We supply hospital and research laboratories that keep reagents and culture media cold, and many of them need one cabinet that fits a row of existing equipment.
Please design an upright, single-door laboratory refrigerator for them. We expect to sell 3,000 a year.

1. Hold everything on the shelves between 3 and 7 °C in rooms up to 30 °C.
2. Bring 100 kg of bottled media from 25 °C into that band within 10 hours.
3. Offer at least 330 litres gross inside, with four shelves. Each takes a 400 x 400 mm tray and 45 kg spread evenly, and can be reset in steps of 30 mm or less.
4. Let staff see the contents without opening the door.
5. Be at most 700 mm wide and 860 mm deep, handle and everything on the back included. It must pass upright through a doorway 2,030 mm high and weigh at most 135 kg empty.
6. Work with its back to a wall and other cabinets against both sides. There is no floor drain.
7. Be rolled by one person when empty, stay put once parked, and not tip on a level floor with the door wide open.
8. The door opens at least 90 degrees, far enough to take a shelf out, and shuts itself from any angle. Its end stop takes a 100 N push at the handle. A key lock holds it against a 200 N pull there.
9. Run from a 115 V, 60 Hz outlet of type NEMA 5-15, drawing at most 5 A when running.
10. Show the temperature on the front, and keep the alarm working for 12 hours after the power fails.
11. Let the customer pass a probe with a 20 mm plug through the wall.

---

**What the brief amounts to in watts and newtons**

- Cooling 100 kg of water-based media by 20 K in 10 hours takes 100 x 4,190 x 20 / 36,000 s = 233 W.
- Heat leaks in at about 100 W with the room at 30 °C: 39 W through the walls, 49 W through the glass and 11 W from fan and lamp. The cold side must therefore move about 335 W.
- Four shelves carry 180 kg. With an estimated 120 kg of cabinet, the floor carries 300 kg.
- The handle is 545 mm from the hinge axis. Any stop near the hinge sees its load many times over.

**Keeping the shelves low and the heat out**

1. *Machinery on the roof.* The machine space is 361 mm high. Under the cabinet it would raise the inside floor from 116 to 477 mm above the ground. On the roof it costs a higher centre of gravity and a drain hose down the back.

2. *Air in at the back, out at the top.* The sides are blocked. The condenser draws through a 220 x 216 mm window in the rear panel, sealed to its face. The hood's 162 slots give about the same area. The water pan stands 75 mm out from the back, so a wall can't close the window.

3. *Foamed double shell.* Shell and liner are 0.8 mm DC01 steel, with polyurethane foamed between them that also bonds them. The walls are 46 mm thick, and 51 mm at the sides. Doubling the foam would save about 20 W of the 100, because the door leaks more than the walls. PVC strips join liner to shell at the front, so no steel bridges the two there.

4. *Glass over the whole door.* A bought 3-16-3 mm sealed unit sits in an aluminium frame. A small window in a foamed door would leak less but hide most of the shelves.

**Moving 335 W without a cold wall**

5. *Finned coil and fan.* A chilled back wall has 0.68 m². In still air, at about 5 W/m²K, it would have to be roughly 100 K colder than the air. The coil has 107 fins of 128 x 96 mm, or 2.5 m². At about 20 W/m²K in moving air it needs 7 K.

6. *Air path.* A 200 mm fan in a sloping housing under the ceiling pushes air through the fins. It falls through a 44 mm slot at the back and returns through wire shelves.

7. *Condensing unit.* The bought R290 unit is rated 550 W at -10 °C. A 250 W unit would miss the 10 hours. A solid-state relay switches it and has no contacts of its own to arc.

8. *Defrost water.* Cabinet air at 5 °C melts the frost while the compressor rests, so no heater is needed. A tray pitched at 2 degrees drains through a trapped hose into the pan. There the warm liquid line dips in and evaporates the water.

**Forty-five kilograms on thin wire**

9. *Shelves.* Each has 22 wires of 5 mm on a 9 mm rim, all S355. At 45 kg a wire carries 20.1 N over 446 mm: 20.1 x 446 / 8 / 12.3 = 91 MPa. Wires of 4 mm would hold too, at 178 MPa, and save 2.2 kg in all, but they would sag by 9 mm instead of 9 x (4 / 5)^4 = 4 mm, on top of the rim's 5 mm. Each half of the front rim takes 110 N from its wires, on average 113 mm from the middle: 110 x (236 - 113) / 71.6 = 189 MPa.

10. *Uprights and clips.* Four stainless uprights are slotted every 25.4 mm. Sixteen steel clips hook in without tools.

**A 16 kg door that shuts itself**

11. *Torsion bar.* A 3.5 mm square spring bar, about 1.3 m long, stands inside the hinge stile. Wound a quarter turn at assembly, it gives 79,000 x 21.1 x 1.57 / 1,310 = 2.0 N m with the door shut and 4.2 N m at the stop. Hinge friction is about 0.3 N m. A rising hinge would need 2 / 157 N = 12.7 mm of lift per radian, or 22 mm over the swing. Only 13.5 mm is free above the door.

12. *Stop at 100 degrees.* At 90 degrees the gasket's face stands 240 mm from the cabinet's centre line, and a shelf's edge is at 240.5 mm. Ten degrees more turns the gasket away, except for its corner at the hinge. That stands at 239 mm, and a shelf clears it when moved 3 mm to the left. The stop bar meets a screw 36 mm from the axis, so 100 N at the handle becomes 100 x 545 / 36 = 1.5 kN. The contact lies between the bar's two M6 screws, which share it.

13. *Lock.* A cam swings out of the stile and laps a stainless keeper by 9 mm.

14. *Castors.* Four bought castors with 50 mm wheels stand near the corners, the front pair braked. The lower hinge bracket serves as one castor's pad. Three loose pads of the same 6 mm thickness level the others.

**What each process asks of the shape at 3,000 a year**

- Shell, liner and hood: turret punched and folded. Screw holes in 0.8 mm sheet get drawn collars for thread length.
- Deck, covers, housing and brackets: laser cut, and folded where needed, with no press tools.
- Uprights (12,000): punched and roll formed. Clips (48,000): stamped flat.
- Door rails: one extruded aluminium section for all four, mitred.
- Hinge keys (6,000): pressed and sintered steel, so the outline runs straight through.
- Gaskets, glazing channels and breaker strips: extruded, one section each.
- Tray, pan and bezel: moulded, with draft.
- Copper lines: 3/8 and 5/16 inch tube with 0.7 mm walls. One slides into the other, so most joints braze without fittings.
- Bought: condensing unit, fan, lamp, glass, lock, castors, 12 V supply, relay, probes and fasteners.

**From foam to charged circuit to hung door**

1. Weld and coat shell and liner. Tape the tapped bars inside the shell, insert liner, sleeves and breaker strips, and foam.
2. Screw in the uprights.
3. Lace the hairpins through fins and end plates, expand and braze them on the bench, then screw the coil to the ceiling.
4. Fit deck, condensing unit and control box. Braze the lines, leak test, evacuate and charge.
5. Fit the pan, then the housing with fan, lamp and tray, then the hose.
6. Wire the electrics and fit the rear panel, upper hinge, hood and front cover.
7. Hook in the clips and lay in the shelves.
8. Build the door round its glass and hang it. Put the lower bracket in a quarter turn out and swing it home, which winds the closer.
9. Bolt on the castors and the keeper.

**The eleven needs, checked**

1. *3 to 7 °C:* to be tested. The foam is 44 mm thick or more, but only 36 mm over the five tapped bars in roof and floor. The aluminium door frame has no thermal break and may sweat in a humid room. Its surface temperature has to be worked out, and a break added if that falls below the dew point.
2. *Cooling 100 kg in 10 hours:* to be tested. The unit's rating leaves about 450 W, or 5 hours, if the bottles give up their heat that fast.
3. *Room and shelves:* met. 508 x 554 x 1,331 mm is 375 litres, against 330. Shelves measure 481 x 455 mm for the 400 x 400 mm tray, adjust in 25.4 mm steps (30 allowed) and stay below yield, at about 210 of 355 MPa even if all 45 kg stand on the tray. They do sag, by an estimated 9 mm at 45 kg, more than half of it in the rims.
4. *Visible contents:* met in a dry room, though the outer pane may mist over in a humid room. It stands about 49 / 0.7 / 8 = 9 K below a room at 30 °C, which is the dew point at some 60% humidity. This stays open: the glass needs a low-emissivity coating.
5. *Size and mass:* size met, at 619 x 775 x 1,858 mm over screw heads, handle and pan, against 700 x 860 mm and a 2,030 mm doorway. At its stop the open door's handle passes 86 mm beyond a 700 mm bay, in front of the neighbour. The mass, estimated at 120 kg, is to be weighed.
6. *Wall, neighbours, no drain:* the air path stays open. How much of the hood's warm air returns over the top to the rear window is to be tested, as is the pan's evaporation rate.
7. *Rolling and tipping:* met on a level floor by the estimated masses. At 3% rolling resistance, 120 kg takes a push of 35 N. Staying put isn't shown: the grip of the two braked wheels has to be worked out against the 200 N pull at the handle. The open door tips with 16 kg x 0.37 m = 6 kg m against about 104 x 0.24 = 25 kg m. Loaded, each castor carries 75 kg of its 120 if they share evenly, and 100 kg by the usual rule of counting only three. On a floor so uneven that two diagonal castors take everything, each would carry 150 kg, so a loaded cabinet needs a flat floor, which the buyer has yet to confirm, or stronger castors.
8. *Door:* opening met, at 100 degrees against 90, with the shelf moved 3 mm aside on its way out. Self-closing is met by calculation, with at least 2.0 N m against 0.3 of friction. The stop's 1.5 kN and the lock at 200 N are to be tested, the lock because its bought cam clip takes the pull.
9. *Supply:* met, at about 3.6 A of the 5 allowed: 3.4 for the condensing unit and 0.2 for the 12 V supply.
10. *Display and alarm:* the front has a window and a bare board, but display, sounder and firmware aren't in the model yet. The 12 hours hang on the sounder's current, which must be settled. The 0.55 Ah battery allows 46 mA, and the board is estimated at 70 mA lit and 20 mA dark, so with the display always lit it would last only 8 hours. On battery the firmware must therefore light the display for only one second in ten: 20 + 50 / 10 = 25 mA, which leaves 21 mA for the sounder.
11. *Probe port:* met, with a 25 mm bore for the 20 mm plug.

design.py (build123d, millimetres) builds the pieces and their assembly, and ends with product, the parts list, where each made piece names the folder of its shop programs. Its other words: bodies: what moves as one, the first standing still; joins: how the copies of a body hold; joints: a tree, each at 0 in the pose drawn; stops: copies that meet at the end of a range; springs: their two ends; cables: drawn only; order: each copy with the way it comes from, and how far; show: about six seconds of the product at work; carries: the load of its use; yearly: how many are made in a year; spec: the ratings, loads, sizes and flows of such a product. Part 1 of 3:

FILE: design.py
"""Upright laboratory refrigerator with a glass door, four wire shelves and its machinery on the roof."""
from math import cos, radians, sin, tan

from build123d import *


# Sheet and its holes
SKIN, SHEET, DECK_T = 0.8, 1, 1.5
BEND_R, LAP, SEAM, TAPE_T = 1, 18, 14, 1
PILOT, CLEAR, DRAWN_H, TOOTHED_T = 3.2, 4.5, 1, 0.5  # for ST4.2 tapping screws and their toothed washers
GROMMET_HOLE, SNAP_HOLE, FOOT_T, GRIP = 12, 8, 2, 0.06  # bought parts: holes, feet under a screw, interference

# Cabinet: its origin is the middle of its front face
WIDTH, HEIGHT = 610, 1854
IN_W, IN_D, IN_H, WALL = 508, 554, 1331, 46
DEPTH, CAB_H = IN_D + WALL, IN_H + 2 * WALL
FACE_GAP, LINER_Y = 6, 65  # the steel face stops short of the opening, the liner short of the front
BREAKER_D, BREAKER_LIP, BREAKER_T = 85, 9, 1.5
SLEEVE_D, SLEEVE_BORE = 30, 25
PORT, PLUG_D = (-170, -208), 38
FILL = (0, -400)  # where the foam goes in
BAR_W, BAR_T, NARROW_BAR_W, BAR_END = 70, 8, 40, 9  # tapped bars in the foam
CASTOR_X, CASTOR_Y = 256, (40, 560)
CASTOR_H, CASTOR_T, CASTOR_PITCH, PAD_T = 64, 3, 48, 6
WHEEL_D, WHEEL_W, TRAIL, PEDAL_AT = 50, 28, 23, (-40, 0, -13)
BASE_Z = CASTOR_H + PAD_T
MID = BASE_Z + CAB_H / 2
ROOF_Z, CEILING_Z = BASE_Z + CAB_H, MID + IN_H / 2

# Uprights, clips and shelves
UPRIGHT_W, UPRIGHT_D, UPRIGHT_L, UPRIGHT_X, UPRIGHT_Y = 22, 8, 1320, 222, 125
SLOT_W, SLOT_H, SLOT_PITCH, SLOTS, SLOT_OFF = 3, 12, 25.4, 51, 4
UPRIGHT_SCREW_PITCH, UPRIGHT_SCREW_COUNT = 317.5, 5
CLIP_T, CLIP_REACH, CLIP_H, CLIP_HOOK = 2, 21, 37, 4
SHELF_SLOTS = (-14, -2, 6, 14)  # counted from the middle slot
RIM_D, RIM_R, RIM_OFF, SHELF_FRONT = 9, 14, 10, 90
WIRE_D, WIRE_PITCH, WIRES = 5, 20.5, 22
SHELF_W, SHELF_D = IN_W - 2 * (UPRIGHT_D + RIM_OFF), IN_D - UPRIGHT_D - RIM_OFF - SHELF_FRONT
SHELF_LOAD = 45 * 9.81

# Door: sections are drawn as (back from its front face, in from its edge)
DOOR_W, DOOR_H, DOOR_T, DOOR_GAP = 578, 1394, 43, 12
DOOR_Y = -DOOR_T - DOOR_GAP
RAIL_FACE = 35
RAIL_T, RAIL_SKIN, RAIL_WALL, RAIL_BOX = 38, 2, 1.5, 26
PANE_T, PANE_GAP, BED, BED_SQUEEZE = 3, 16, 1.5, 0.3
GLASS_T = 2 * PANE_T + PANE_GAP
GASKET_AT, GASKET_W, GASKET_WALL, WING_SQUEEZE, MAGNET_W, MAGNET_T = 9, 14, 0.5, 0.7, 10, 3
KEY_LEG, KEY_PLAY, KEY_SLOT, KEY_R = 66, 0.1, 12, 0.5
KEY_W, KEY_L = RAIL_BOX - 2 * (RAIL_WALL + KEY_PLAY), RAIL_T - 2 * (RAIL_SKIN + KEY_PLAY)
HANDLE_L, HANDLE_W, HANDLE_T, HANDLE_OUT, HANDLE_R, HANDLE_IN, HANDLE_Z = 355, 28, 10, 45, 18, 20, 310
HANDLE_TAP, HANDLE_DRILL = 12, 15
LOCK_D, LOCK_FLAT, LOCK_L, LOCK_SQUARE = 16, 13.5, 20, 7
CAM_L, CAM_W, CAM_T, CAM_HUB, CAM_PLAY = 26, 13, 3, 19, 2
LOCK_HOLE, LOCK_HOLE_FLAT = LOCK_D + 0.2, LOCK_FLAT + 0.2  # the double-D hole of a 16 mm cam lock
CAM_SLOT_L, CAM_SLOT_W, CAM_SLOT_R, CAM_SLOT_AT = 42, 10, 2, (9, 24)  # along the stile and back from its face
KEEPER_H, KEEPER_T, KEEPER_BACK, KEEPER_EDGE, KEEPER_GAP = 64, 2, 38, 12, 4

# Hinges and closer
AXIS_X, AXIS_Y = DOOR_W / 2 - RAIL_BOX / 2, DOOR_Y + RAIL_T / 2
BRACKET_T, BRACKET_X, BRACKET_BACK = PAD_T, 178, 50  # the lower bracket is also its castor's pad
HINGE_BOLTS, HINGE_SET = [(195, 16), (230, 36), (265, 16)], 2  # the upper bracket slides so far each way to set the door level
BUSH_BORE, BUSH_D, BUSH_L, BUSH_FLANGE = 12, 14, 15, 1
COLLAR_D, COLLAR_L = 16, (CAB_H - DOOR_H) / 2 - BUSH_FLANGE
PIN_D, PIN_L, PIN_SLOT, SQUARE, SQUARE_L = 11.9, 26, 10, 9, 5.5
TAIL_D, TAIL_L, RELIEF_D, RELIEF_L, WASHER_T = 8, 12, 6, 2, 1.6  # M8
TORSION, TORSION_R = 3.5, 7  # square bar: 2 N m with the door shut, 4.2 at the stop
SWING, STOP_ARM, STOP_HEAD = 100, 36, 13
STOP_W, STOP_T, STOP_FROM, STOP_L = 16, 10, 11, 85
STOP_HOLES = (24, 44)

# Cold side: its origin is the front of the ceiling
HOUSING_W, HOUSING_Y, HOUSING_DROP, HOUSING_END = 488, 90, 82, 510
SLOPE_ANGLE, SLOPE_L, FALL = 13, 225, 2
HOUSING_SCREW_X, HOUSING_SCREW_Y = 199, (58, 165)
FOOT_Y, FOOT_W = 528, 22  # the end plates' rear feet, which hold the housing under the tray
FAN_Y, FAN_S, FAN_T, FAN_BORE, FAN_HUB, FAN_PITCH, GUARD_T = 108, 200, 30, 192, 60, 154, 2
LAMP_AT, LAMP_W, LAMP_L, LAMP_T, LAMP_PITCH = (145, 80), 56, 114, 4, 132
FIN_T, FIN_PITCH, FINS, FIN_HOLE = 0.2, 3.5, 107, 9.8  # the evaporator: its tubes are laced in loose
COIL_Y, COIL_Z, COLUMNS, COLUMN_PITCH, ROW_PITCH = 430, -52, 4, 32, 48
COIL_L = FINS * FIN_PITCH
BIG, SMALL, TUBE_WALL, TUBE_R, SOCKET = 9.525, 7.94, 0.7, 16, 10  # 3/8 and 5/16 inch tube, which telescope
EXPANDED_D, EXPANDED_L = FIN_HOLE + GRIP, COIL_L + 2 * (SHEET + 1)  # the hairpins, once expanded into collars and end plates
EXPANDED_BORE = (EXPANDED_D ** 2 - 4 * TUBE_WALL * (BIG - TUBE_WALL)) ** 0.5  # the wall keeps its area
HAIRPIN_X, TUBE_END, RETURN_OUT = COIL_L / 2 + 5, COIL_L / 2 + 13, 6
PLATE_FLANGE, PLATE_END, PLATE_SCREW_Y = 22, 543, (130, 520)
PROBE_D, PROBE_HOLE, AIR_PROBE, PLATE_GROMMET = 6, 6.2, (240, -45), (170, -35)
TRAY_W, TRAY_D, TRAY_H, TRAY_WALL, TRAY_DRAFT, TAPE_X = 470, 160, 28, 2, 2, 200
SPIGOT_Z, SPIGOT_BORE, SPIGOT_L, HOSE_BORE, HOSE_D, HOSE_R = 8, 9, 22, 12, 16, 22
DRAIN_X, BUNG_D, BUNG_T, BUNG_L, BUNG_SQUEEZE = -140, 50, 4, 14, 0.4
TRAP_W, TRAP_TOP, TRAP_LOW, HOSE_DROP = 50, 50, 120, 220
DRAIN_CLIP_AT = ((0, 70), (2 * TRAP_W, 140))  # across and down from where the hose leaves the wall: before the trap and over the pan

# Header and warm side: their origin is the front of the roof
HEADER_W, HEADER_Y, HEADER_H, HEADER_LAP = 616, -58, HEIGHT - ROOF_Z, 22
DECK_LIP, LIP_SCREW_Z, TONGUE_X, TONGUE_Y, TONGUE_W = 22, 13, 190, -30, 30
SCREW_X, SCREW_Y = (-250, 0, 250), (60, DEPTH - 60)
VENT_W, VENT_L, VENT_PITCH, VENT_COUNT, VENT_Y = 6, 50, (14, 58), (27, 6), 230
INTAKE, INTAKE_Z, INTAKE_SEAL = (220, 216), 143, (10, 18)  # the window over the condenser's face, and its foam strip
UNIT_W, UNIT_D, UNIT_H, UNIT_HX, UNIT_HY, UNIT_Y = 320, 430, 260, 290, 370, 380
UNIT_FAN, UNIT_POT, UNIT_SIDE, LIQUID_Z, SUCTION_Z = 200, (205, 160, 180), 147, 80, 140
RISER_X, RISER_TOP, LEAD_Y, LAGGING_D, LAGGING_BORE, LAGGING_L = -225, 122, 130, 30, 6, 75
CAPILLARY_D, CAPILLARY_BORE, CAPILLARY_R, CAPILLARY_TURNS, CAPILLARY_PITCH, CAPILLARY_LEG = 2, 1, 25, 12.5, 3, 45  # passes 7 kg/h
REDUCER_D, REDUCER_BAR, REDUCER_BORE, REDUCER_HEAD = 6.35, 8, 2.1, 2
PAN_W, PAN_D, PAN_H, PAN_WALL, PAN_Z, PAN_EAR, EAR_T = 430, 75, 70, 2.5, -350, 24, 2.4
LOOP_X, LOOP_Y, STUB_OUT, ELBOW_H, SUCTION_UP, LAG_WALL, NOTCH_W = 196, 655, 30, 40, 60, 9, 9
BOX_X, BOX_Y, BOX_H, BOX_FOOT = 212, 340, 120, 22
SUPPLY_AT, RELAY_AT, EARTH_AT, BOX_GROMMET_Z = (420, 38), (430, 92), (520, 30), (35, 90)
SUPPLY_PITCH, RELAY_PITCH, TERMINAL_T, EARTH_NUT = 55, 47.6, 0.8, 3.2
EARTH_STACK = TERMINAL_T + TOOTHED_T + EARTH_NUT  # the incoming earth lies lowest, under a nut of its own
INLET_AT, INLET_CUT, ROCKER_AT, CORD_AT = (262, 70), (27.5, 47.5), (0, 14, 2), Vector(0, -13.5, 3)
BATTERY_AT, BATTERY_PITCH, BATTERY = (-60, 50), 74, (48.5, 26.5, 17.5)  # 6LR61
DISPLAY_AT, DISPLAY_W, DISPLAY_H, DISPLAY_R = (-200, 40), 82, 39, 8
BEZEL_WALL, BEZEL_OUT, BEZEL_STAND, POST_D, POST_BORE = 2, 2.5, 10, 6.2, 2.4
BOARD_W, BOARD_H, BOARD_T, BOARD_UP, BOARD_HOLE, BOARD_HOLES = 170, 76, 1.6, 10, 3.2, (158, 64)
SOCKETS = {"supply": (-62, "Micro-Fit", 2), "battery": (-50, "PH", 2), "relay": (-38, "XH", 2), "fan": (-26, "XH", 3), "lamp": (-14, "XH", 4),
           "door": (0, "PH", 3), "air": (12, "PH", 4), "coil": (24, "PH", 5), "remote alarm": (44, "Micro-Fit", 3)}  # x, series, ways: no two alike
SOCKET_Y, SOCKET_PITCH = 31, {"Micro-Fit": 3, "XH": 2.5, "PH": 2}  # Molex Micro-Fit 3.0, JST XH and PH
SWITCH_Y, SWITCH_CUT = -40, (20, 10)
CABLE_Z, DECK_CLIPS = 6, ((245, 280, -90), (275, 250, -90), (180, 90, 180), (-100, 85, 180))  # x, y, heading

UP, DOWN = (Align.CENTER, Align.CENTER, Align.MIN), (Align.CENTER, Align.CENTER, Align.MAX)
SIDES = (-1, 1)
X, Y, Z = Vector(1, 0, 0), Vector(0, 1, 0), Vector(0, 0, 1)


def at(point, axis, x_dir=None):
    return Location(Plane(origin=point, x_dir=x_dir, z_dir=axis))


def frame(width, height):
    """Places of a mitred frame's bottom, top, left and right member."""
    return [Location((0, 0, -height / 2)), Location((0, 0, height / 2), (0, 180, 0)),
            Location((-width / 2, 0, 0), (0, 90, 0)), Location((width / 2, 0, 0), (0, -90, 0))]


CABINET, CEILING, ROOF, DOOR = Pos(0, 0, MID), Pos(0, 0, CEILING_Z), Pos(0, 0, ROOF_Z), Pos(0, DOOR_Y, MID)
SLOPE = Location((0, HOUSING_Y, -HOUSING_DROP), (-SLOPE_ANGLE, 0, 0))
KNEE = Location((SLOPE * Pos(0, SLOPE_L, 0)).position, (-FALL, 0, 0))
FOOT = KNEE * Pos(0, FOOT_Y - KNEE.position.Y)
TRAY = KNEE * Pos(0, HOUSING_END - KNEE.position.Y - TRAY_D / 2, SHEET + TAPE_T)
SPIGOT = TRAY * at((DRAIN_X, TRAY_D / 2, SPIGOT_Z), Y)
DRAIN_Z = IN_H / 2 + SPIGOT.position.Z - (IN_D + WALL / 2 - HOUSING_END) * tan(radians(FALL))
HOSE_START = (CEILING * SPIGOT * Pos(0, 0, 3)).position
HOSE_Y = DEPTH + BUNG_T + HOSE_R
HOSE_TOP = HOSE_START.Z - (HOSE_Y - HOSE_START.Y) * tan(radians(FALL))
DRAIN_CLIPS = [at((DRAIN_X + across, DEPTH, HOSE_TOP - MID - down), Y, X) for across, down in DRAIN_CLIP_AT]
COLUMN_Y = [COIL_Y + COLUMN_PITCH * (k - (COLUMNS - 1) / 2) for k in range(COLUMNS)]
RETURNS = [at((-TUBE_END - RETURN_OUT, y + COLUMN_PITCH / 2, COIL_Z - (-1) ** k * ROW_PITCH / 2), Z, -X) for k, y in enumerate(COLUMN_Y[:-1])]
UNIT = Location((0, UNIT_Y, DECK_T), (0, 0, 180))
BEZEL = at((DISPLAY_AT[0], HEADER_Y + SHEET, DISPLAY_AT[1] + BOARD_UP), Y, -X)
BOARD = BEZEL * Pos(0, 0, BEZEL_STAND)
INLET = at((INLET_AT[0], DEPTH, INLET_AT[1]), Y, -X)
SUPPLY, RELAY = [at((BOX_X + SHEET, *place), X, way) for place, way in ((SUPPLY_AT, Y), (RELAY_AT, -Y))]
EARTH = at((BOX_X, *EARTH_AT), X, Y)
PLUG = at((100, DEPTH + 45, 13.5), X, Y)
LOCK = at((-AXIS_X, 0, 0), -Y, -Z)
RAILS = frame(DOOR_W, DOOR_H)
STOP_AT = (Location((AXIS_X, AXIS_Y, 0), (0, 0, SWING)) * Pos(-STOP_ARM, -(STOP_W + STOP_HEAD) / 2)).position
CASTORS = [Location((s * CASTOR_X, y, CASTOR_H), (0, 0, -90)) for y in CASTOR_Y for s in SIDES]
CASTOR_HOLES = [(i * CASTOR_PITCH / 2, k * CASTOR_PITCH / 2) for i in SIDES for k in SIDES]
UPRIGHTS = [at((s * UPRIGHT_X, IN_D - UPRIGHT_D, 0), -Y, -s * X) for s in SIDES] + [at((s * (IN_W / 2 - UPRIGHT_D), UPRIGHT_Y, 0), -s * X, Y) for s in SIDES]
LEDGES = [k * SLOT_PITCH + SLOT_H / 2 for k in SHELF_SLOTS]
CLIPS = [at((u * Pos(SLOT_OFF, 0, 0)).position + Z * z, Plane(u).z_dir.cross(Z), Plane(u).z_dir) for z in LEDGES for u in UPRIGHTS]
SHELVES = [Pos(0, SHELF_FRONT + SHELF_D / 2, MID + z + RIM_D / 2) for z in LEDGES]
ROOF_PORTS = [(RISER_X, y) for y in (COLUMN_Y[0], COLUMN_Y[-1], LEAD_Y)]
SLEEVES = [at((x, DEPTH, z), -Y) for x, z in (PORT, (DRAIN_X, DRAIN_Z))] + [Pos(x, y, IN_H / 2) for x, y in ROOF_PORTS]
FILL_PLUG = at((FILL[0], DEPTH, FILL[1]), Y)
BASE_BARS = [Pos(0, y, SKIN - CAB_H / 2) for y in CASTOR_Y]
ROOF_BARS = [Pos(0, UNIT_Y + s * UNIT_HY / 2, CAB_H / 2 - SKIN - BAR_T) for s in SIDES]
HINGE_BAR_AT = (HINGE_BOLTS[1][0], (HINGE_BOLTS[0][1] + HINGE_BOLTS[1][1]) / 2)
HINGE_BAR = Pos(*HINGE_BAR_AT, CAB_H / 2 - SKIN - BAR_T)
BASE_BAR_HOLES = [(s * CASTOR_X + x, y) for s in SIDES for x, y in CASTOR_HOLES] + [(s * HINGE_BOLTS[0][0], 0) for s in SIDES]
ROOF_BAR_HOLES = [(s * UNIT_HX / 2, 0) for s in SIDES]
HINGE_BAR_HOLES = [(x - HINGE_BAR_AT[0], y - HINGE_BAR_AT[1]) for x, y in HINGE_BOLTS]
CABLE_CLIPS = [*[ROOF * Location((x, y, DECK_T), (0, 0, turn)) for x, y, turn in DECK_CLIPS], CEILING * at((0, PLATE_GROMMET[0], 0), -Z, -X)]

# Screws, at the faces under their heads
UPRIGHT_HOLES = [Pos(-SLOT_OFF, UPRIGHT_SCREW_PITCH * (k - UPRIGHT_SCREW_COUNT // 2)) for k in range(UPRIGHT_SCREW_COUNT)]
UPRIGHT_SCREWS = [u * hole for u in UPRIGHTS for hole in UPRIGHT_HOLES]
KEEPER_SCREWS = [at((-WIDTH / 2 - KEEPER_T, KEEPER_BACK - KEEPER_EDGE, s * (KEEPER_H / 2 - KEEPER_EDGE)), -X) for s in SIDES]
CASTOR_BOLTS = [Pos(0, 0, -MID) * castor * at((x, y, -CASTOR_T), -Z) for castor in CASTORS for x, y in CASTOR_HOLES]
LOWER_BOLT = at((HINGE_BOLTS[0][0], CASTOR_Y[0], -CAB_H / 2 - BRACKET_T), -Z)
PLATE_SCREWS = [at((s * (COIL_L - PLATE_FLANGE) / 2, y, -SHEET), -Z) for s in SIDES for y in PLATE_SCREW_Y]
HOUSING_SCREWS = [row * at((s * HOUSING_SCREW_X, 0, 0), -Z) for row in (*[SLOPE * Pos(0, y) for y in HOUSING_SCREW_Y], FOOT) for s in SIDES]
FAN_SCREWS = [SLOPE * at((s * FAN_PITCH / 2, FAN_Y + k * FAN_PITCH / 2, -GUARD_T), -Z) for s in SIDES for k in SIDES]
LAMP_SCREWS = [SLOPE * at((LAMP_AT[0], LAMP_AT[1] + s * LAMP_PITCH / 2, -1), -Z) for s in SIDES]
UPPER_BOLTS = [Pos(x, y, DECK_T + BRACKET_T + WASHER_T) for x, y in HINGE_BOLTS]
UNIT_BOLTS = [Pos(x, UNIT_Y + s * UNIT_HY / 2, DECK_T + FOOT_T) for x, _ in ROOF_BAR_HOLES for s in SIDES]
BOX_SCREWS = [Pos(BOX_X - BOX_FOOT / 2, y, DECK_T + SHEET) for y in (BOX_Y + 20, DEPTH - 50)]
BATTERY_SCREWS = [Pos(BATTERY_AT[0] + s * BATTERY_PITCH / 2, BATTERY_AT[1], DECK_T + FOOT_T) for s in SIDES]
RELAY_SCREWS = [RELAY * Pos(s * RELAY_PITCH / 2, 0, 3) for s in SIDES]
SUPPLY_SCREWS = [SUPPLY * at((s * SUPPLY_PITCH / 2, 0, -SHEET), -Z) for s in SIDES]
PAN_SCREWS = [at((s * (PAN_W + PAN_EAR) / 2, DEPTH + EAR_T, PAN_Z - PAN_EAR / 2), Y) for s in SIDES]
REAR_SCREWS = [at((x, DEPTH, LIP_SCREW_Z), Y) for x in SCREW_X]
HOOD_SCREWS = [at((s * WIDTH / 2, y, z), s * X) for s in SIDES for y, z in
               (*[(y, LIP_SCREW_Z) for y in SCREW_Y], (DEPTH - LAP / 2 - SHEET, HEADER_H - 40))]
COVER_SCREWS = [Pos(x, HEADER_LAP / 2, HEADER_H) for x in SCREW_X] + [at((s * TONGUE_X, TONGUE_Y, -SHEET), -Z) for s in SIDES]
POSTS = [Pos(s * BOARD_HOLES[0] / 2, k * BOARD_HOLES[1] / 2) for s in SIDES for k in SIDES]
HANDLE_SCREWS = [at((HANDLE_IN - DOOR_W / 2, RAIL_SKIN, HANDLE_Z + s * (HANDLE_L - HANDLE_T) / 2), Y) for s in SIDES]
STILE_PLUGS = [p * Pos(0, 0, RAIL_T - RAIL_SKIN) for p in HANDLE_SCREWS]
BOX_GROMMETS = [at((BOX_X + 45, BOX_Y, z), -Y) for z in BOX_GROMMET_Z]
LOOP_GROMMETS = [at((x, DEPTH, DECK_T + LIQUID_Z), Y) for x in (RISER_X + 2 * CAPILLARY_R, LOOP_X)]
ON_ROOF, ON_CEILING = Pos(0, 0, CAB_H / 2), Pos(0, 0, IN_H / 2)
SHELL_BOLTS = [*CASTOR_BOLTS, LOWER_BOLT, *ON_ROOF * UPPER_BOLTS]


def holes(places, d, depth=14):
    with Locations(*places):
        Cylinder(d / 2, 2 * depth, mode=Mode.SUBTRACT)


def drawn_holes(places, grip, t=SKIN):
    """Pilot holes with a collar, in the skin that lies so far under the screws' heads."""
    with Locations(*places), Locations((0, 0, -grip)):
        Cylinder((PILOT + t) / 2, t + DRAWN_H, align=DOWN)
    holes(places, PILOT)


def folded(plane, corners, t, width):
    """Bent sheet, as wide to both sides of the plane. The corners lie on the face that has the metal to its left."""
    near = [Vector(c) for c in corners]
    left = [Z.cross(b - a).normalized() for a, b in zip(near, near[1:])]
    far = [c + (m + n) * t / (1 + m.dot(n)) for c, m, n in zip(near, left[:1] + left, left + left[-1:])]
    with BuildPart() as strip:
        with BuildSketch(plane):
            Polygon(*near, *reversed(far), align=None)
        extrude(amount=width / 2, both=True)
        for a, b, m, n in zip(near[1:], far[1:], left, left[1:]):
            for corner, outside in ((a, m.cross(n).Z > 0), (b, m.cross(n).Z < 0)):
                fillet(strip.edges().sort_by_distance(plane.from_local_coords(corner))[0], max(BEND_R, t) + t * outside)
    return strip.part

def mitred(outline, hollows, length):
    """A length of profile along x, mitred for a frame whose inside lies toward +z."""
    with BuildPart() as member:
        with BuildSketch(Plane.YZ):
            Polygon(*outline, align=None)
            for hollow in hollows:
                Polygon(*hollow, align=None, mode=Mode.SUBTRACT)
        extrude(amount=length / 2, both=True)
        for s in SIDES:
            split(bisect_by=Plane((s * length / 2, 0, 0), z_dir=(-s, 0, -1)))
    return member.part


def route(radius, *corners):
    with BuildLine() as path:
        FilletPolyline(*corners, radius=radius)
    return path.wire()


def u_route(leg, pitch):
    with BuildLine() as path:
        Line((-leg, -pitch / 2), (0, -pitch / 2))
        ThreePointArc((0, -pitch / 2), (pitch / 2, 0), (0, pitch / 2))
        Line((0, pitch / 2), (-leg, pitch / 2))
    return path.wire()


def tube(path, d, wall=None):
    with BuildPart() as bent:
        with BuildSketch(Plane(path @ 0, z_dir=path % 0)):
            Circle(d / 2)
            if wall:
                Circle(d / 2 - wall, mode=Mode.SUBTRACT)
        sweep(path=path)
    return bent.part


def flat_bar(path, w, h):
    """A bar that is bent in the yz plane: w in that plane, h across it."""
    with BuildPart() as bent:
        with BuildSketch(Plane(path @ 0, X, path % 0)):
            Rectangle(h, w)
        sweep(path=path)
    return bent.part


def ring(d, bore, length):
    with BuildPart() as part:
        Cylinder(d / 2, length, align=UP)
        Hole(bore / 2)
    return part.part


def oblong(y0, z0, y1, z1):
    return [(y0, z0), (y1, z0), (y1, z1), (y0, z1)]


# ---------------------------------------------------------------- cabinet

def make_shell_wrapper():
    h, lip, bend = CAB_H / 2, IN_H / 2 + FACE_GAP, BEND_R + SKIN
    with BuildPart() as wrapper:
        add(folded(Plane.YZ, [(bend, -h), (DEPTH, -h), (DEPTH, h), (bend, h)], SKIN, WIDTH - 2 * bend))
        add(folded(Plane.YZ, [(0, -lip), (0, -h), (DEPTH, -h), (DEPTH, h), (0, h), (0, lip)], SKIN, IN_W + 2 * FACE_GAP - 0.6))
        holes(SLEEVES, SLEEVE_D + 0.4, WALL)
        holes([FILL_PLUG], SLEEVE_BORE)
        holes(DRAIN_CLIPS, SNAP_HOLE)
        holes(SHELL_BOLTS, 7)
        holes(ON_ROOF * UNIT_BOLTS, 9)
        for screws, grip in ((BOX_SCREWS, SHEET + DECK_T), (BATTERY_SCREWS, FOOT_T + DECK_T), (PAN_SCREWS, EAR_T)):
            drawn_holes(ON_ROOF * screws, grip)
    return wrapper.part


def make_right_side():
    x, h, back, bend = WIDTH / 2, CAB_H / 2 - SKIN, DEPTH - SKIN, BEND_R + SKIN
    with BuildPart() as side:
        add(folded(Plane.XY, [(IN_W / 2 + FACE_GAP, 0), (x, 0), (x, back), (x - SEAM, back)], SKIN, 2 * (h - bend)))
        add(folded(Plane.XZ.offset(-back / 2), [(x - SEAM, -h), (x, -h), (x, h), (x - SEAM, h)], SKIN, back - 2 * bend))
    return side.part


def make_left_side():
    with BuildPart() as side:
        add(make_right_side(), rotation=(0, 180, 0))
        drawn_holes(KEEPER_SCREWS, KEEPER_T)
    return side.part


def make_liner_wrapper():
    h, back = IN_H / 2 + SKIN, IN_D + SKIN
    with BuildPart() as wrapper:
        add(folded(Plane.YZ, [(LINER_Y, -h), (back, -h), (back, h), (LINER_Y, h)], SKIN, IN_W - 2 * BEND_R))
        holes(SLEEVES, SLEEVE_D + 0.4, WALL)
        drawn_holes(UPRIGHT_SCREWS[:2 * UPRIGHT_SCREW_COUNT], UPRIGHT_D)
        drawn_holes(ON_CEILING * PLATE_SCREWS, SHEET)
    return wrapper.part


def make_liner_side():
    x, h, back, bend = IN_W / 2 + SKIN, IN_H / 2 + 2 * SKIN, IN_D + 2 * SKIN, BEND_R + SKIN
    with BuildPart() as side:
        add(folded(Plane.XY, [(x, LINER_Y), (x, back), (x - SEAM, back)], SKIN, 2 * (h - bend)))
        add(folded(Plane.XZ.offset(-(LINER_Y + back - bend) / 2), [(x - SEAM, -h), (x, -h), (x, h), (x - SEAM, h)], SKIN, back - bend - LINER_Y))
        drawn_holes(UPRIGHT_SCREWS[-UPRIGHT_SCREW_COUNT:], UPRIGHT_D)
    return side.part


def tapped_bar(width, places, thread):
    with BuildPart() as bar:
        Box(2 * (max(places)[0] + BAR_END), width, BAR_T, align=UP)
        holes(places, thread)
    return bar.part


def make_base_bar():
    return tapped_bar(BAR_W, BASE_BAR_HOLES, 6)


def make_roof_bar():
    return tapped_bar(NARROW_BAR_W, ROOF_BAR_HOLES, 8)


def make_hinge_bar():
    return tapped_bar(NARROW_BAR_W, HINGE_BAR_HOLES, 6)


def make_castor_pad():
    with BuildPart() as pad:
        Box(BAR_W, BAR_W, PAD_T, align=UP)
        holes(CASTOR_HOLES, 6.6)
    return pad.part


def make_sleeve():
    return ring(SLEEVE_D, SLEEVE_BORE, WALL)


BREAKER_SECTION = [(-0.5, 0), (0, 0), (0, BREAKER_LIP), (BREAKER_D, BREAKER_LIP), (BREAKER_D, BREAKER_LIP + BREAKER_T),
                   (-BREAKER_T, BREAKER_LIP + BREAKER_T), (-BREAKER_T, BREAKER_LIP - FACE_GAP)]  # feathered, so the gasket rides over it
BREAKER_W, BREAKER_H = IN_W + 2 * BREAKER_LIP, IN_H + 2 * BREAKER_LIP


def make_short_breaker():
    return mitred(BREAKER_SECTION, [], BREAKER_W)


def make_long_breaker():
    return mitred(BREAKER_SECTION, [], BREAKER_H)


def make_insulation():
    """The foam takes the shape of the room between shell and liner. Tape and caps keep it from the bars and the screw holes."""
    with BuildPart() as foam:
        with Locations((0, DEPTH / 2, 0)):
            Box(WIDTH - 2 * SKIN, DEPTH - 2 * SKIN, CAB_H - 2 * SKIN)
        chamfer(foam.edges(), 3)
        Box(IN_W, 2 * IN_D, IN_H, mode=Mode.SUBTRACT)
        with Locations((0, (LINER_Y + IN_D + SKIN) / 2, 0)):
            Box(IN_W + 2 * SKIN, IN_D + SKIN - LINER_Y, IN_H + 2 * SKIN, mode=Mode.SUBTRACT)
        with Locations(Rot(0, 0, 0), Rot(0, 180, 0)):
            add([make_right_side(), make_liner_side()], mode=Mode.SUBTRACT)
        for places, bar in ((BASE_BARS, make_base_bar()), (ROOF_BARS, make_roof_bar()), ([HINGE_BAR], make_hinge_bar())):
            with Locations(*places):
                Box(*bar.bounding_box().size + (2 * TAPE_T, 2 * TAPE_T, 0), align=UP, mode=Mode.SUBTRACT)
        holes(SLEEVES, SLEEVE_D, WALL)
        holes([FILL_PLUG], SLEEVE_BORE)
        holes(DRAIN_CLIPS, SNAP_HOLE + 2, 5)
        holes(SHELL_BOLTS + ON_ROOF * UNIT_BOLTS, 8, 18)
        holes(ON_ROOF * (BOX_SCREWS + BATTERY_SCREWS + PAN_SCREWS) + ON_CEILING * PLATE_SCREWS + UPRIGHT_SCREWS + KEEPER_SCREWS, 8, 18)
    return foam.part


# ---------------------------------------------------------------- shelving

def make_upright():
    w = UPRIGHT_W / 2
    with BuildPart() as upright:
        add(folded(Plane.XZ, [(w, -UPRIGHT_D), (w, 0), (-w, 0), (-w, -UPRIGHT_D)], SHEET, UPRIGHT_L))
        with Locations((SLOT_OFF, 0)), GridLocations(0, SLOT_PITCH, 1, SLOTS):
            Box(SLOT_W, SLOT_H, 4 * SHEET, mode=Mode.SUBTRACT)
        holes(UPRIGHT_HOLES, CLEAR)
    return upright.part


THROAT, TIP = -SHEET - 0.6, RIM_OFF + RIM_D / 2 + 2
CLIP_OUTLINE = [(0, 0, 1), (0, 7 - SLOT_H, 0), (-6, 7 - SLOT_H, 1), (-6, -SLOT_H - CLIP_HOOK, 1), (THROAT, -SLOT_H - CLIP_HOOK, 1), (THROAT, -SLOT_H, 0),
                (0, -SLOT_H, 0), (0, 6 - CLIP_H, 0), (-3, 6 - CLIP_H, 1), (-3, -CLIP_H, 1), (2, -CLIP_H, 1), (CLIP_REACH, -5, 1),
                (CLIP_REACH, 4, 1), (TIP, 4, 1), (TIP, 0, 1)]  # x, y, radius


def make_shelf_clip():
    """The ledge lies on y = 0, the upright's face on x = 0. The hook hangs in one slot, the heel's tab stands in the next."""
    with BuildPart() as clip:
        with BuildSketch():
            with BuildLine():
                FilletPolyline(*[(x, y) for x, y, _ in CLIP_OUTLINE], radius=[r for *_, r in CLIP_OUTLINE], close=True)
            make_face()
        extrude(amount=CLIP_T / 2, both=True)
    return clip.part


RIM_PATH = route(RIM_R, (SHELF_W / 2, SHELF_D / 4), *[(s * SHELF_W / 2, k * SHELF_D / 2) for s, k in ((1, -1), (-1, -1), (-1, 1), (1, 1))],
                 (SHELF_W / 2, SHELF_D / 4 + 0.1))
WIRE_L = SHELF_D + RIM_D


def make_shelf_rim():
    return tube(RIM_PATH, RIM_D)


def make_shelf_wire():
    with BuildPart() as wire:
        Cylinder(WIRE_D / 2, WIRE_L, rotation=(90, 0, 0))
    return wire.part


# ---------------------------------------------------------------- door

GLASS_BACK, LIP = RAIL_SKIN + 2 * BED + GLASS_T, BED + BED_SQUEEZE
GROOVE = [(RAIL_T, 5), (DOOR_T, 5), (DOOR_T, 2), (DOOR_T - RAIL_WALL, 2), (DOOR_T - RAIL_WALL, 3.5), (RAIL_T, 3.5)]
DART = [(RAIL_T + 0.5, 1), (DOOR_T - RAIL_WALL - 0.1, 3.2), (DOOR_T - RAIL_WALL - 0.1, 1.8), (DOOR_T, 1.8), (DOOR_T, GASKET_W / 2)]
GASKET_FACE, POCKET = -DOOR_Y, MAGNET_W / 2 + GASKET_WALL
FOLD = [(DOOR_T + 1, GASKET_W / 2), (DOOR_T + 4.5, 2.2), (GASKET_FACE - MAGNET_T - 2 * GASKET_WALL, POCKET)]  # gives 3 each way as the magnet finds the steel
WING = [(GASKET_FACE - 2.4, POCKET), (GASKET_FACE + WING_SQUEEZE - 0.4, POCKET + 2.7), (GASKET_FACE + WING_SQUEEZE, POCKET + 2.3),
        (GASKET_FACE - 1.6, POCKET)]  # the sealing lip on its cold side, which the magnet presses down by a quarter, is drawn free
NOSE = [(GASKET_FACE - 0.4, POCKET), (GASKET_FACE, POCKET - 0.4)]


def about_gasket(outer, inner=None):
    return [(y, GASKET_AT - z) for y, z in outer] + [(y, GASKET_AT + z) for y, z in reversed(inner or outer)]


RAIL_SECTION = ([(0, 0), (RAIL_T, 0), *about_gasket(GROOVE), (RAIL_T, RAIL_BOX), (GLASS_BACK + RAIL_WALL, RAIL_BOX),
                 (GLASS_BACK + RAIL_WALL, RAIL_FACE), (GLASS_BACK, RAIL_FACE), (GLASS_BACK, RAIL_BOX),
                 (RAIL_SKIN, RAIL_BOX), (RAIL_SKIN, RAIL_FACE), (0, RAIL_FACE)],
                [oblong(RAIL_SKIN, RAIL_WALL, RAIL_T - RAIL_SKIN, RAIL_BOX - RAIL_WALL)])
CHANNEL_SECTION = ([(RAIL_SKIN, RAIL_BOX), (GLASS_BACK, RAIL_BOX), (GLASS_BACK, RAIL_FACE), (GLASS_BACK - LIP, RAIL_FACE), (GLASS_BACK - LIP, RAIL_BOX + BED),
                    (RAIL_SKIN + LIP, RAIL_BOX + BED), (RAIL_SKIN + LIP, RAIL_FACE), (RAIL_SKIN, RAIL_FACE)], [])
MAGNET_SECTION = about_gasket([(GASKET_FACE - GASKET_WALL - back, MAGNET_W / 2) for back in (MAGNET_T, 0)])
GASKET_SECTION = (about_gasket(DART + FOLD + NOSE, DART + FOLD + WING + NOSE),
                  [about_gasket([(y, z - 1.5 * GASKET_WALL) for y, z in FOLD]), MAGNET_SECTION])
BUSH_HOLE = BUSH_D + 0.5
DOOR_STOP_HOLES = [(AXIS_X - s, RAIL_T / 2) for s in STOP_HOLES]


def make_top_rail():
    with BuildPart() as rail:
        add(mitred(*RAIL_SECTION, DOOR_W))
        holes([(-AXIS_X, RAIL_T / 2)], BUSH_HOLE, 3)
    return rail.part


def make_bottom_rail():
    with BuildPart() as rail:
        add(mitred(*RAIL_SECTION, DOOR_W))
        holes([(AXIS_X, RAIL_T / 2)], BUSH_HOLE, 3)
        holes(DOOR_STOP_HOLES, 6.6, 3)
    return rail.part


def make_hinge_stile():
    return mitred(*RAIL_SECTION, DOOR_H)


def make_lock_stile():
    with BuildPart() as stile:
        add(mitred(*RAIL_SECTION, DOOR_H))
        with BuildSketch(Plane.XZ):
            with Locations((0, RAIL_BOX / 2)):
                Circle(LOCK_HOLE / 2)
                Rectangle(2 * LOCK_HOLE, LOCK_HOLE_FLAT, mode=Mode.INTERSECT)
        extrude(amount=-RAIL_SKIN, mode=Mode.SUBTRACT)
        with BuildSketch():
            with Locations(CAM_SLOT_AT):
                RectangleRounded(CAM_SLOT_L, CAM_SLOT_W, CAM_SLOT_R)
        extrude(amount=RAIL_WALL, mode=Mode.SUBTRACT)
        holes(RAILS[2].inverse() * HANDLE_SCREWS, CLEAR, 3)
        holes(RAILS[2].inverse() * STILE_PLUGS, SNAP_HOLE, 3)
    return stile.part


KEY_OUTLINE = [(0, KEY_LEG), (0, 0), (KEY_LEG, 0), (KEY_LEG, KEY_W), (KEY_W, KEY_W), (KEY_W, KEY_LEG)]
HINGE_KEY_OUTLINE = KEY_OUTLINE + [(KEY_W / 2 + s * (TORSION / 2 + 0.1), KEY_LEG - deep) for s, deep in ((1, 0), (1, KEY_SLOT), (-1, KEY_SLOT), (-1, 0))]
KEY_IN = RAIL_WALL + KEY_PLAY
KEYS = [at((s * (DOOR_W / 2 - KEY_IN), RAIL_T / 2, k * (DOOR_H / 2 - KEY_IN)), -k * Z, -s * X) for s in SIDES for k in SIDES]


def make_corner_key():
    with BuildPart() as key:
        with BuildSketch(Plane.XZ):
            Polygon(*KEY_OUTLINE, align=None)
        extrude(amount=KEY_L / 2, both=True)
    return key.part


def hinge_key_blank():
    """Of steel: the slot in its upright leg takes the torsion bar's anchor, and with it the closer's whole torque."""
    with BuildPart() as key:
        with BuildSketch(Plane.XZ) as outline:
            Polygon(*HINGE_KEY_OUTLINE, align=None)
            fillet(outline.vertices(), KEY_R)
        extrude(amount=KEY_L / 2, both=True)
    return key.part


def make_hinge_key():
    with BuildPart() as key:
        add(hinge_key_blank())
        holes([(KEY_W / 2, 0)], BUSH_D, KEY_LEG)
        holes([(KEY_W / 2 + s, 0) for s in STOP_HOLES], 6, KEY_W)
    return key.part


def make_short_channel():
    return mitred(*CHANNEL_SECTION, DOOR_W)


def make_long_channel():
    return mitred(*CHANNEL_SECTION, DOOR_H)


def make_short_gasket():
    return mitred(*GASKET_SECTION, DOOR_W)


def make_long_gasket():
    return mitred(*GASKET_SECTION, DOOR_H)


HANDLE_PATH = route(HANDLE_R, *[(0, -out, s * (HANDLE_L - HANDLE_T) / 2) for s, out in
                                ((-1, 0), (-1, HANDLE_OUT - HANDLE_T / 2), (1, HANDLE_OUT - HANDLE_T / 2), (1, 0))])


def make_handle():
    with BuildPart() as handle:
        add(flat_bar(HANDLE_PATH, HANDLE_T, HANDLE_W))
        ends = [at(HANDLE_PATH @ end, Y) for end in (0, 1)]
        holes(ends, 4, HANDLE_TAP)
        holes(ends, 3.3, HANDLE_DRILL)
    return handle.part


def make_lock_cam():
    with BuildPart() as cam:
        with BuildSketch() as outline:
            Circle(CAM_HUB / 2)
            Rectangle(CAM_L, CAM_W, align=(Align.MIN, Align.CENTER))
            fillet(outline.vertices().group_by(Axis.X)[-1], 4)
            Rectangle(LOCK_SQUARE + 0.2, LOCK_SQUARE + 0.2, mode=Mode.SUBTRACT)
        extrude(amount=CAM_T)
    return cam.part


def make_keeper():
    x, front = -WIDTH / 2 - KEEPER_T, DOOR_Y + LOCK_L - CAM_PLAY - KEEPER_T
    with BuildPart() as keeper:
        add(folded(Plane.XY, [(x, KEEPER_BACK), (x, front), (-DOOR_W / 2 - KEEPER_GAP, front)], KEEPER_T, KEEPER_H))
        fillet(keeper.edges().filter_by(Axis.X).group_by(Axis.Y)[-1], 4)
        holes(KEEPER_SCREWS, CLEAR)
    return keeper.part


def hinge_bracket(back, *nose):
    with BuildPart() as bracket:
        with BuildSketch() as outline:
            Polygon((BRACKET_X, back), (BRACKET_X, 0), *nose, (nose[-1][0], back), align=None)
            fillet(outline.vertices(), 6)
            with Locations((AXIS_X, AXIS_Y)):
                Rectangle(SQUARE + 0.2, SQUARE + 0.2, mode=Mode.SUBTRACT)
        extrude(amount=BRACKET_T)
    return bracket.part


def make_lower_bracket():
    with BuildPart() as bracket:
        add(hinge_bracket(CASTOR_Y[0] + BAR_W / 2, (AXIS_X - 12, STOP_AT.Y - 10), (STOP_AT.X + 10, STOP_AT.Y - 10)))
        holes([(CASTOR_X + x, CASTOR_Y[0] + y) for x, y in CASTOR_HOLES] + [(HINGE_BOLTS[0][0], CASTOR_Y[0])], 6.6)
        holes([STOP_AT], 8)
    return bracket.part


def make_upper_bracket():
    with BuildPart() as bracket:
        add(hinge_bracket(BRACKET_BACK, (AXIS_X - 12, AXIS_Y - 14), (AXIS_X + 16, AXIS_Y - 14)))
        with BuildSketch():
            with Locations(*HINGE_BOLTS):
                SlotCenterToCenter(2 * HINGE_SET, 6.6)
        extrude(amount=BRACKET_T, mode=Mode.SUBTRACT)
    return bracket.part


def make_hinge_pin():
    """The collar seats on the bracket at z = 0, the square stands in it, and an M8 nut draws it tight."""
    with BuildPart() as pin:
        Cylinder(PIN_D / 2, COLLAR_L + PIN_L, align=UP)
        Cylinder(TAIL_D / 2, SQUARE_L + TAIL_L, align=DOWN)
        chamfer(pin.edges().group_by(Axis.Z)[0] + pin.edges().group_by(Axis.Z)[-1], 1)
        Cylinder(COLLAR_D / 2, COLLAR_L, align=UP)
        with BuildSketch():
            Rectangle(SQUARE, SQUARE)
            Circle(PIN_D / 2, mode=Mode.INTERSECT)
        extrude(amount=-SQUARE_L)
        with Locations((0, 0, -SQUARE_L - RELIEF_L)):
            add(ring(COLLAR_D, RELIEF_D, RELIEF_L), mode=Mode.SUBTRACT)
        with Locations((0, 0, COLLAR_L + PIN_L)):
            Box(TORSION + 0.1, PIN_D, PIN_SLOT, align=DOWN, mode=Mode.SUBTRACT)
    return pin.part


TORSION_FOOT = PIN_L - PIN_SLOT - BUSH_FLANGE - DOOR_H / 2
TORSION_L = DOOR_H / 2 - KEY_IN - KEY_LEG + KEY_SLOT - TORSION - TORSION_FOOT
TORSION_SET = Pos(AXIS_X, AXIS_Y, MID + TORSION_FOOT)
TORSION_PATH = route(TORSION_R, (0, 0, 0), (0, 0, TORSION_L), (0, KEY_L / 2 - 1, TORSION_L))


def make_torsion_bar():
    return flat_bar(TORSION_PATH, TORSION, TORSION)

def make_stop_bar():
    with BuildPart() as bar:
        with Locations((-STOP_FROM - STOP_L / 2, 0)):
            Box(STOP_L, STOP_W, STOP_T, align=DOWN)
        holes([(-s, 0) for s in STOP_HOLES], 6.6)
    return bar.part


# ---------------------------------------------------------------- cold side

FIN_W, FIN_H = COLUMNS * COLUMN_PITCH, 2 * ROW_PITCH
FIN_HOLES = [(y - COIL_Y, s * ROW_PITCH / 2) for y in COLUMN_Y for s in SIDES]


def make_fin_pack():
    """The hairpins are expanded into the collars, which space the fins. The middle hole takes the coil probe."""
    with BuildPart() as fin:
        Box(FIN_W, FIN_H, FIN_T, align=UP)
        Hole(PROBE_HOLE / 2)
        holes(FIN_HOLES, FIN_HOLE)
        last = Pos(0, 0, (FINS - 1) * FIN_PITCH) * fin.solid()
        with Locations(*FIN_HOLES):
            add(ring(FIN_HOLE + 2 * FIN_T, FIN_HOLE, FIN_PITCH))
    return last.fuse(*[Pos(0, 0, k * FIN_PITCH) * fin.solid() for k in range(FINS - 1)], glue=True)


HAIRPIN_PATH = u_route(TUBE_END + HAIRPIN_X, ROW_PITCH)
RETURN_PATH = u_route(SOCKET + RETURN_OUT, COLUMN_PITCH)
RISER_PATH = route(TUBE_R, (SOCKET - TUBE_END, 0, 0), (RISER_X, 0, 0), (RISER_X, 0, WALL + RISER_TOP - COIL_Z - ROW_PITCH / 2))


def hairpin_blank():
    return tube(HAIRPIN_PATH, BIG, TUBE_WALL)


def make_hairpin():
    """Its legs are expanded until each fin's collar and both end plates grip them. The ends keep their size for the brazed joints."""
    with BuildPart() as hairpin:
        add(hairpin_blank())
        with Locations(*[at((-HAIRPIN_X, s * ROW_PITCH / 2, 0), X) for s in SIDES]):
            Cylinder(EXPANDED_D / 2, EXPANDED_L)
            Cylinder(EXPANDED_BORE / 2, EXPANDED_L, mode=Mode.SUBTRACT)
    return hairpin.part


def make_return_bend():
    return tube(RETURN_PATH, SMALL, TUBE_WALL)


def make_riser():
    return tube(RISER_PATH, SMALL, TUBE_WALL)


def make_right_plate():
    x, bend, low = COIL_L / 2, BEND_R + SHEET, COIL_Z - FIN_H / 2 - 1
    front, knee = [(SLOPE * Pos(0, y, SHEET + bend)).position for y in (4, SLOPE_L - 4)]
    toe, heel = [(FOOT * Pos(0, s * (PLATE_END - FOOT_Y), SHEET + bend)).position for s in SIDES]
    with BuildPart() as plate:
        with BuildSketch(Plane.YZ.offset(x)):
            Polygon((front.Y, -bend), (front.Y, front.Z), (knee.Y, knee.Z), (HOUSING_END - TRAY_D - 6, knee.Z),
                    (HOUSING_END - TRAY_D - 6, low), (toe.Y, low), (toe.Y, toe.Z), (heel.Y, heel.Z), (heel.Y, -bend), align=None)
        extrude(amount=SHEET, dir=X)
        add(folded(Plane.XZ.offset(-(front.Y + heel.Y) / 2), [(x + SHEET, -9), (x + SHEET, 0), (x - PLATE_FLANGE, 0)], SHEET, heel.Y - front.Y))
        for middle, length in ((SLOPE * Pos(0, SLOPE_L / 2), SLOPE_L - 30), (FOOT, FOOT_W)):
            add(folded(Plane(middle * Location(Plane.XZ)), [(x, 9), (x, SHEET), (x + PLATE_FLANGE, SHEET)], SHEET, length))
        holes([at((x, COIL_Y + y, COIL_Z + z), X) for y, z in FIN_HOLES], FIN_HOLE, 2)
        holes(PLATE_SCREWS, CLEAR)
        holes(HOUSING_SCREWS, PILOT)
    return plate.part


PROBES = [at((-COIL_L / 2 - SHEET, *place), -X) for place in (AIR_PROBE, (COIL_Y, COIL_Z))]
PLATE_LEAD = at((-COIL_L / 2 - SHEET, *PLATE_GROMMET), -X)


def make_left_plate():
    with BuildPart() as plate:
        add(mirror(make_right_plate(), Plane.YZ, mode=Mode.PRIVATE))
        holes(PROBES, SNAP_HOLE)
        holes([PLATE_LEAD], GROMMET_HOLE)
    return plate.part


def make_fan_housing():
    end = (KNEE * Pos(0, HOUSING_END - KNEE.position.Y, 0)).position
    with BuildPart() as housing:
        add(folded(Plane.YZ, [(HOUSING_Y, -0.5), (HOUSING_Y, -HOUSING_DROP), (KNEE.position.Y, KNEE.position.Z), (end.Y, end.Z)], SHEET, HOUSING_W))
        with BuildSketch(Plane(FOOT)):
            with Locations(*[(s * HOUSING_SCREW_X, -FOOT_W) for s in SIDES]):
                RectangleRounded(FOOT_W, 3 * FOOT_W, 4)
        extrude(amount=SHEET)
        holes([SLOPE * Pos(0, FAN_Y)], FAN_BORE, 2)
        holes([SLOPE * Pos(*LAMP_AT)], 8)
        holes(HOUSING_SCREWS + FAN_SCREWS, CLEAR, 4)
        holes(LAMP_SCREWS, PILOT, 4)
    return housing.part


def open_box(width, depth, height, wall, draft_angle):
    """A moulded box with its rim on z = 0."""
    with BuildPart() as box:
        for less, mode in ((0, Mode.ADD), (wall, Mode.SUBTRACT)):
            with BuildSketch():
                RectangleRounded(width - 2 * less, depth - 2 * less, 10 - less)
            extrude(amount=less - height, taper=draft_angle, mode=mode)
            fillet(box.edges(Select.LAST).group_by(Axis.Z)[0], wall + 1 - less)
    return box.part


def make_drip_tray():
    with BuildPart() as tray:
        with Locations((0, 0, TRAY_H)):
            add(open_box(TRAY_W, TRAY_D, TRAY_H, TRAY_WALL, TRAY_DRAFT))
        with BuildSketch(Plane((DRAIN_X, TRAY_D / 2 - TRAY_WALL, SPIGOT_Z), z_dir=Y)):
            Circle(HOSE_BORE / 2 + 0.2)
        extrude(amount=SPIGOT_L, taper=0.5)
        with BuildSketch(Plane((DRAIN_X, TRAY_D / 2 - TRAY_WALL + SPIGOT_L, SPIGOT_Z), z_dir=Y)):
            Circle(SPIGOT_BORE / 2)
        extrude(amount=-SPIGOT_L - 3, taper=0.5, mode=Mode.SUBTRACT)
    return tray.part


def make_drain_grommet():
    with BuildPart() as grommet:
        Cylinder(BUNG_D / 2, BUNG_T, align=UP)
        fillet(grommet.edges().group_by(Axis.Z)[-1], BUNG_T - 1)
        Cylinder(SLEEVE_BORE / 2 + BUNG_SQUEEZE, BUNG_L, align=DOWN)
        chamfer(grommet.edges().group_by(Axis.Z)[0], 1)
        Hole(HOSE_D / 2 - BUNG_SQUEEZE)
    return grommet.part


# ---------------------------------------------------------------- warm side

STUB_Y = UNIT_Y - UNIT_D / 2
LOOP_Z, LOOP_LOW = DECK_T + LIQUID_Z, PAN_Z - PAN_H + PAN_WALL + SMALL / 2 + 2
LOOP_END = Vector(RISER_X + 2 * CAPILLARY_R, COLUMN_Y[-1] + CAPILLARY_TURNS * CAPILLARY_PITCH, RISER_TOP)
LOOP_PATH = route(TUBE_R, (UNIT_SIDE, STUB_Y + SOCKET, LOOP_Z), (UNIT_SIDE, STUB_Y - STUB_OUT, LOOP_Z), (LOOP_X, STUB_Y - STUB_OUT, LOOP_Z),
                  (LOOP_X, LOOP_Y, LOOP_Z), (LOOP_X, LOOP_Y, LOOP_LOW), (LOOP_END.X, LOOP_Y, LOOP_LOW),
                  (LOOP_END.X, LOOP_Y, LOOP_Z), (LOOP_END.X, LOOP_END.Y, LOOP_Z), LOOP_END)
ELBOW_END = Vector(-UNIT_SIDE, STUB_Y - STUB_OUT, DECK_T + SUCTION_Z + ELBOW_H)
ELBOW_PATH = route(TUBE_R, (-UNIT_SIDE, STUB_Y + SOCKET, DECK_T + SUCTION_Z), ELBOW_END - Z * ELBOW_H, ELBOW_END)
SUCTION_CORNERS = [(RISER_X, COLUMN_Y[0], RISER_TOP - SOCKET), (RISER_X, COLUMN_Y[0], ELBOW_END.Z + SUCTION_UP), ELBOW_END + Z * SUCTION_UP, ELBOW_END - Z * SOCKET]
SUCTION_PATH = route(ROW_PITCH / 2, *SUCTION_CORNERS)
LAGGED_PATH = route([ROW_PITCH / 2, ROW_PITCH / 2, TUBE_R], (*ROOF_PORTS[0], LAGGING_L - WALL), *SUCTION_CORNERS[1:3], ELBOW_END - Z * ELBOW_H, ELBOW_PATH @ 0)


def make_pan_loop():
    return tube(LOOP_PATH, SMALL, TUBE_WALL)


def make_suction_elbow():
    return tube(ELBOW_PATH, SMALL, TUBE_WALL)


def make_suction_line():
    return tube(SUCTION_PATH, BIG, TUBE_WALL)


def make_capillary():
    coil = at((0, 0, 0), Y, -X) * Helix(CAPILLARY_PITCH, CAPILLARY_TURNS * CAPILLARY_PITCH, CAPILLARY_R).edge()
    path = Wire([Line(coil @ 0 - Z * CAPILLARY_LEG, coil @ 0), coil, Line(coil @ 1, coil @ 1 - Z * CAPILLARY_LEG)])
    return tube(path, CAPILLARY_D, (CAPILLARY_D - CAPILLARY_BORE) / 2)


def make_reducer():
    with BuildPart() as reducer:
        Cylinder(REDUCER_D / 2, SOCKET - REDUCER_HEAD, align=DOWN)
        Cylinder(REDUCER_BAR / 2, REDUCER_HEAD, align=UP)
        Hole(REDUCER_BORE / 2)
    return reducer.part


def make_lagging():
    return ring(LAGGING_D, LAGGING_BORE, LAGGING_L)  # the sleeve squeezes it onto the tube or the leads; it is drawn free


def pan_moulding():
    with BuildPart() as pan:
        add(open_box(PAN_W, PAN_D, PAN_H, PAN_WALL, 1.5))
        with BuildSketch():
            with Locations(*[(s * (PAN_W / 2 + PAN_EAR / 2 - 5), (PAN_WALL - PAN_D) / 2) for s in SIDES]):
                Rectangle(PAN_EAR + 10, PAN_WALL)
        extrude(amount=-PAN_EAR, taper=0.5)
    return pan.part


PAN_HOLES = [Vector(p.position.X, -PAN_D / 2, -PAN_EAR / 2) for p in PAN_SCREWS]


def make_evaporating_pan():
    with BuildPart() as pan:
        add(pan_moulding())
        holes([at(p, Y) for p in PAN_HOLES], CLEAR)
    return pan.part


# ---------------------------------------------------------------- header

def make_deck():
    x, back, bend = WIDTH / 2 - SHEET, DEPTH - SHEET, 2 * DECK_T
    with BuildPart() as deck:
        add(folded(Plane.XZ.offset(-(back - bend) / 2), [(-x, DECK_LIP), (-x, 0), (x, 0), (x, DECK_LIP)], DECK_T, back - bend))
        add(folded(Plane.YZ, [(0, 0), (back, 0), (back, DECK_LIP)], DECK_T, 2 * (x - bend)))
        with BuildSketch():
            with Locations(*[(s * TONGUE_X, 0) for s in SIDES]):
                RectangleRounded(TONGUE_W, 2 * (12 - TONGUE_Y), 5)
        extrude(amount=DECK_T)
        holes(ROOF_PORTS, SLEEVE_D + 2)
        holes(UPPER_BOLTS, 7)
        holes(UNIT_BOLTS, 9)
        holes(BOX_SCREWS + BATTERY_SCREWS, CLEAR)
        holes(REAR_SCREWS + HOOD_SCREWS + COVER_SCREWS, PILOT, 5)
    return deck.part
